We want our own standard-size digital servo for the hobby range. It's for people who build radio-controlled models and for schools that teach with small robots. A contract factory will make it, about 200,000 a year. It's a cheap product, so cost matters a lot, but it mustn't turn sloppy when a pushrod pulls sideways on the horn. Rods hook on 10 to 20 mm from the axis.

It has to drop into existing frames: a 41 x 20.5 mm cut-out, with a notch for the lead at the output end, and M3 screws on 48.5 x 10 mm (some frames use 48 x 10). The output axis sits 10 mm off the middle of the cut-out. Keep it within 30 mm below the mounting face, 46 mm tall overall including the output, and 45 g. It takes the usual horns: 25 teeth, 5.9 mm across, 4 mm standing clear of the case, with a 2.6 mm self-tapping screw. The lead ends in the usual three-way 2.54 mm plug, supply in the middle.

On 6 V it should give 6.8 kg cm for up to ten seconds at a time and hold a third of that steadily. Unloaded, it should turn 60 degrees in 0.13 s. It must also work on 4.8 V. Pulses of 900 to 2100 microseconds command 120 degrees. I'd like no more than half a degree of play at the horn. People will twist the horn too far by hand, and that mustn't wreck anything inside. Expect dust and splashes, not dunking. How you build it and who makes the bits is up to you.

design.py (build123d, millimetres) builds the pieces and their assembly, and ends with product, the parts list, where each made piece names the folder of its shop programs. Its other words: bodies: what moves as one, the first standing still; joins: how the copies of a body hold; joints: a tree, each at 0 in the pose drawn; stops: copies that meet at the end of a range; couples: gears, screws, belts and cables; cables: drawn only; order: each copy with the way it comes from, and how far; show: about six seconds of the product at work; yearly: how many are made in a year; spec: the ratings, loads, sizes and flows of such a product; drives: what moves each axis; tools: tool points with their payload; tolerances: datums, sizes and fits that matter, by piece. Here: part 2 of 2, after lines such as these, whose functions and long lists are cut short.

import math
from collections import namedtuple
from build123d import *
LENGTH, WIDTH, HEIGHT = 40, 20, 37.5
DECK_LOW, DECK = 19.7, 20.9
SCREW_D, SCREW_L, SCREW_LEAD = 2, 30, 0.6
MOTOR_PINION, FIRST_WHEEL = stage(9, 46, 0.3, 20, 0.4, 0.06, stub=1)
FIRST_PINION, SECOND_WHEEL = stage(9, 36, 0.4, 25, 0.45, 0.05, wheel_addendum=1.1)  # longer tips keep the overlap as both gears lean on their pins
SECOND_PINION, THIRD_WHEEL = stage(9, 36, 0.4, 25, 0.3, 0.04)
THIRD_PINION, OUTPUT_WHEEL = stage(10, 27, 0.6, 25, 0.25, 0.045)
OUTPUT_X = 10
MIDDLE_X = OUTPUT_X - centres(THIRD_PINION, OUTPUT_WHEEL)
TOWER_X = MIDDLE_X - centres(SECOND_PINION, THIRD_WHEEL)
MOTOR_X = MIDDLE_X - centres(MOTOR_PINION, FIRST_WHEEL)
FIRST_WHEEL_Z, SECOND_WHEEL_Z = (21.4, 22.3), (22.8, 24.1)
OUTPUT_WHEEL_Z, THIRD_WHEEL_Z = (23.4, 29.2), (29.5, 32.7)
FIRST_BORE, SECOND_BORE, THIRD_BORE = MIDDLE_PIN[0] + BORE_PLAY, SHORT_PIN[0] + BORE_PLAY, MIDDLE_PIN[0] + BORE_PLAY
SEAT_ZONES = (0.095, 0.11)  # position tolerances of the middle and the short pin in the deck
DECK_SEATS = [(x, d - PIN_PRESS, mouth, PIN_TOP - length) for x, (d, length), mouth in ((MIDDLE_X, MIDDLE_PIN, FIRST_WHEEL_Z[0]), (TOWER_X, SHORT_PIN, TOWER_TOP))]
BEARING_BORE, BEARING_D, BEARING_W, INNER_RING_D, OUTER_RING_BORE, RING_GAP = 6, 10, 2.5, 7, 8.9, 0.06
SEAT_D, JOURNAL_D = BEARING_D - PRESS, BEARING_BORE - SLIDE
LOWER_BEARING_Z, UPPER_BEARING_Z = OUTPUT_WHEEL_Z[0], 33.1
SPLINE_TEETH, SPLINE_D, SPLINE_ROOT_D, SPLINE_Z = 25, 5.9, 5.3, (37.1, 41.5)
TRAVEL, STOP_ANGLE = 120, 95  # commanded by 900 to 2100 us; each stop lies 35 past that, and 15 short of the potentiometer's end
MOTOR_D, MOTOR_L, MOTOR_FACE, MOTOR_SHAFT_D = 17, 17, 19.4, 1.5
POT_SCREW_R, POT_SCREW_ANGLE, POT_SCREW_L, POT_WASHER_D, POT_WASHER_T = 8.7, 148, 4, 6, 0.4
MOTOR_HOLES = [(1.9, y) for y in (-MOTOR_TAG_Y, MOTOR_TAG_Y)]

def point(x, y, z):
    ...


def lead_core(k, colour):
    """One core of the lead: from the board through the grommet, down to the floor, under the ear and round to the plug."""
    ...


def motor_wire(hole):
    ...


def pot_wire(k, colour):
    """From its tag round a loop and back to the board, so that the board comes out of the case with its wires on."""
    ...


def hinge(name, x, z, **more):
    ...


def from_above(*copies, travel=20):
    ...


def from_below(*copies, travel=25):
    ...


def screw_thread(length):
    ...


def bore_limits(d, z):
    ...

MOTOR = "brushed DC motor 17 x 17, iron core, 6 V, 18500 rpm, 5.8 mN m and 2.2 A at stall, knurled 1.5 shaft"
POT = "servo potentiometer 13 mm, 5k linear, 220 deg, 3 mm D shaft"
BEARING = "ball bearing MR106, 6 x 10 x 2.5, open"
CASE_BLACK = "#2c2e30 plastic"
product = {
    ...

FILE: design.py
    "pieces": {
        "Top cover": {"folder": "top_cover", "material": "PA6-GF30", "finish": CASE_BLACK},
        "Middle case": {"folder": "middle_case", "material": "PA6-GF30", "finish": CASE_BLACK},
        "Bottom cover": {"folder": "bottom_cover", "material": "PA6-GF30", "finish": CASE_BLACK},
        "Pinion": {"folder": "pinion", "material": "brass C360", "finish": "brass"},
        "First gear": {"folder": "first_gear", "material": "acetal (POM)", "finish": "white plastic"},
        "Second gear": {"folder": "second_gear", "material": "PA6-GF30", "finish": "#ece8dc plastic"},
        "Third gear": {"folder": "third_gear", "material": "PA6-GF30", "finish": "#ece8dc plastic"},
        "Output gear": {"folder": "output_gear", "material": "PA6-GF30", "finish": "#ece8dc plastic"},
        "Grommet": {"folder": "grommet", "material": "rubber NBR", "finish": "black rubber"},
        "Control board": {"folder": "control_board", "material": "FR4", "finish": "green plastic"},
        "Motor": {"bought": MOTOR, "material": "steel", "finish": "zinc steel", "grams": 15},  # the armature is counted with the can
        "Motor shaft": {"bought": MOTOR, "material": "steel", "finish": "steel", "grams": 0.3},
        "Potentiometer": {"bought": POT, "material": "PBT-GF30", "finish": "black plastic", "grams": 1.3},
        "Potentiometer shaft": {"bought": POT, "material": "steel", "finish": "steel", "grams": 0.6},
        "Bearing inner ring": {"bought": BEARING, "material": "bearing steel 100Cr6", "finish": "steel", "grams": 0.18},
        "Bearing outer ring": {"bought": BEARING, "material": "bearing steel 100Cr6", "finish": "steel", "grams": 0.38},
        "Middle pin": {"bought": "needle roller 2 x 16, hardened, grade G2", "material": "bearing steel 100Cr6", "finish": "steel", "grams": 0.39},
        "Short pin": {"bought": "needle roller 1.5 x 10, hardened, grade G2", "material": "bearing steel 100Cr6", "finish": "steel", "grams": 0.14},
        "Shaft O-ring": {"bought": "ORING 6x1", "material": "rubber NBR", "finish": "black rubber"},
        "Seal shim": {"bought": "shim washer 6 x 8 x 0.1, stainless steel", "material": "stainless steel 304", "finish": "steel", "grams": 0.02},
        "Case screw": {"bought": "thread-forming screw 2 x 30, cross-recessed pan head, nickel plated", "material": "steel", "finish": "nickel", "grams": 0.7, "threads": screw_thread(SCREW_L)},
        "Potentiometer screw": {"bought": "thread-forming screw 2 x 4, cross-recessed washer head, nickel plated", "material": "steel", "finish": "nickel", "grams": 0.2, "threads": screw_thread(POT_SCREW_L)},
        "Plug": {"bought": "servo plug, J type, keyed, 3 sockets at 2.54, 3 A", "material": "PA6", "finish": "black plastic", "grams": 0.5},
    },
    "bodies": {
        "case": [],
        "output": ["Output gear-1", "Bearing outer ring-1", "Bearing inner ring-2", "Potentiometer shaft-1"],
        "third gear": ["Third gear-1"],
        "second gear": ["Second gear-1"],
        "first gear": ["First gear-1"],
        "rotor": ["Motor shaft-1", "Pinion-1"],
    },
    # the pinion is pressed on a knurl, and the potentiometer's shaft between light ribs; the bearings' inner rings are shut in by shoulders
    "joins": [
        ["Pinion-1", "Motor shaft-1", "press"],
        ["Motor-1", "Middle case-1", "glue"],
        ["Middle pin-1", "Middle case-1", "press"],
        ["Short pin-1", "Middle case-1", "press"],
        ["Potentiometer shaft-1", "Output gear-1", "press"],
        ["Bearing outer ring-1", "Output gear-1", "press"],
        ["Bearing outer ring-2", "Top cover-1", "press"],
    ],
    "joints": [
        hinge("output", OUTPUT_X, UPPER_BEARING_Z, range=[-STOP_ANGLE, STOP_ANGLE]),
        hinge("third gear", MIDDLE_X, THIRD_WHEEL_Z[0]),
        hinge("second gear", TOWER_X, OUTPUT_WHEEL_Z[1]),
        hinge("first gear", MIDDLE_X, FIRST_WHEEL_Z[1]),
        hinge("rotor", MOTOR_X, MOTOR_FACE),
    ],
    "stops": [{"joint": "output", "at": side * STOP_ANGLE, "between": ["Output gear-1", "Top cover-1"]} for side in (-1, 1)],
    "couples": [
        {"follows": "third gear", "drive": "output", "ratio": -OUTPUT_WHEEL.count / THIRD_PINION.count, "between": ["Third gear-1", "Output gear-1"]},
        {"follows": "second gear", "drive": "third gear", "ratio": -THIRD_WHEEL.count / SECOND_PINION.count, "between": ["Second gear-1", "Third gear-1"]},
        {"follows": "first gear", "drive": "second gear", "ratio": -SECOND_WHEEL.count / FIRST_PINION.count, "between": ["First gear-1", "Second gear-1"]},
        {"follows": "rotor", "drive": "first gear", "ratio": -FIRST_WHEEL.count / MOTOR_PINION.count, "between": ["Pinion-1", "First gear-1"]},
    ],
    # 221 to 1 at 65%: 5.8 mN m gives 0.83 N m at stall, and 18500 rpm gives 60 degrees in 0.12 s, or 0.15 s at 4.8 V
    "drives": [{"joint": "output", "by": ["Motor-1", "Motor shaft-1"], "rated": 0.67, "peak": 0.83, "speed": 460, "brake": False}],
    "tools": [{"on": "Output gear-1", "at": point(OUTPUT_X + 10, 0, SPLINE_Z[1]), "payload_kg": 6.8}],
    # Rails: +6V from the host through the lead's red core and back by the brown one, 4.8 to 6 V, 2.2 A at stall (26 AWG, plug 3 A);
    #        +3V3 from regulator U2, 10 mA, for controller U1 and the potentiometer.
    # Motor: H-bridge Q1 to Q4 (over 10 A), gates by U1 and Q5, Q6; two red wires from J2.
    # Motor current: shunt R6 to U1, which chops it at the peak torque, and under a lasting load folds it back to 0.7 A, the 1.3 W that the case sheds.
    # Potentiometer: three wires from J3, its wiper to U1's converter.  Command: the orange core, through R1 to U1.
    # Centre, travel and current limit are taught through the lead at the final test. There is no brake, fan, fuse or stop button: the host cuts the supply.
    "cables": [
        *[lead_core(k, colour) for k, colour in enumerate(("brown", "red", "orange"))],
        *[motor_wire(hole) for hole in MOTOR_HOLES],
        *[pot_wire(k, colour) for k, colour in enumerate(("red", "yellow", "green"))],
    ],
    "order": [
        {"put": ["Middle case-1"]},
        from_above("Middle pin-1", "Short pin-1"),
        from_below("Potentiometer-1", "Potentiometer shaft-1", travel=30),  # with its three wires already on its tags
        from_below("Potentiometer screw-1"),
        {"group": "motor", "steps": [{"put": ["Motor-1", "Motor shaft-1"]}, from_above("Pinion-1", travel=5)]},
        from_below("@motor"),
        from_above("First gear-1"),
        from_above("Second gear-1"),
        # each bearing is pressed in aside, by its outer ring, so that no press passes through the balls
        {"group": "output shaft", "steps": [{"put": ["Output gear-1"]}, from_below("Bearing inner ring-1", "Bearing outer ring-1", travel=5)]},
        from_above("@output shaft"),
        from_above("Third gear-1"),
        {"group": "lid", "steps": [{"put": ["Top cover-1"]}, from_below("Shaft O-ring-1", travel=15), from_below("Seal shim-1", travel=15),
                                   from_below("Bearing inner ring-2", "Bearing outer ring-2", travel=15)]},
        from_above("@lid"),  # over greased teeth, pins and spline
        # the case is turned over; the grommet is threaded on the lead's bare end, and all wires are soldered while the board lies beside the case
        from_above("Plug-1", travel=10),  # it comes crimped on the lead
        from_below("Control board-1"),
        from_below("Grommet-1"),
        from_below("Bottom cover-1"),
        from_below(*[f"Case screw-{n}" for n in range(1, 5)], travel=35),
    ],
    "show": [{"move": {"output": share * TRAVEL / 2}, "seconds": seconds} for share, seconds in ((1, 1.2), (-1, 2), (-0.5, 0.7), (0.5, 1.2), (0, 0.9))],
    "tolerances": {
        "First gear": bore_limits(FIRST_BORE, FIRST_WHEEL_Z[1]),
        "Second gear": bore_limits(SECOND_BORE, THIRD_WHEEL_Z[0]),
        "Third gear": bore_limits(THIRD_BORE, THIRD_WHEEL_Z[0]),
        # the pin seats are placed from the deck and the bearing's post
        "Middle case": {"datums": [[0, WIDTH / 4, DECK], [OUTPUT_X, JOURNAL_D / 2, LOWER_BEARING_Z + BEARING_W / 2]],
                        "features": [{"at": [x, 0, (mouth + floor) / 2], "d": d, "position": zone} for (x, d, mouth, floor), zone in zip(DECK_SEATS, SEAT_ZONES)]},
    },
    "spec": {"grams": 40, "volts": 6, "loads": [{"joint": "output", "newton_metres": 0.83}]},
}
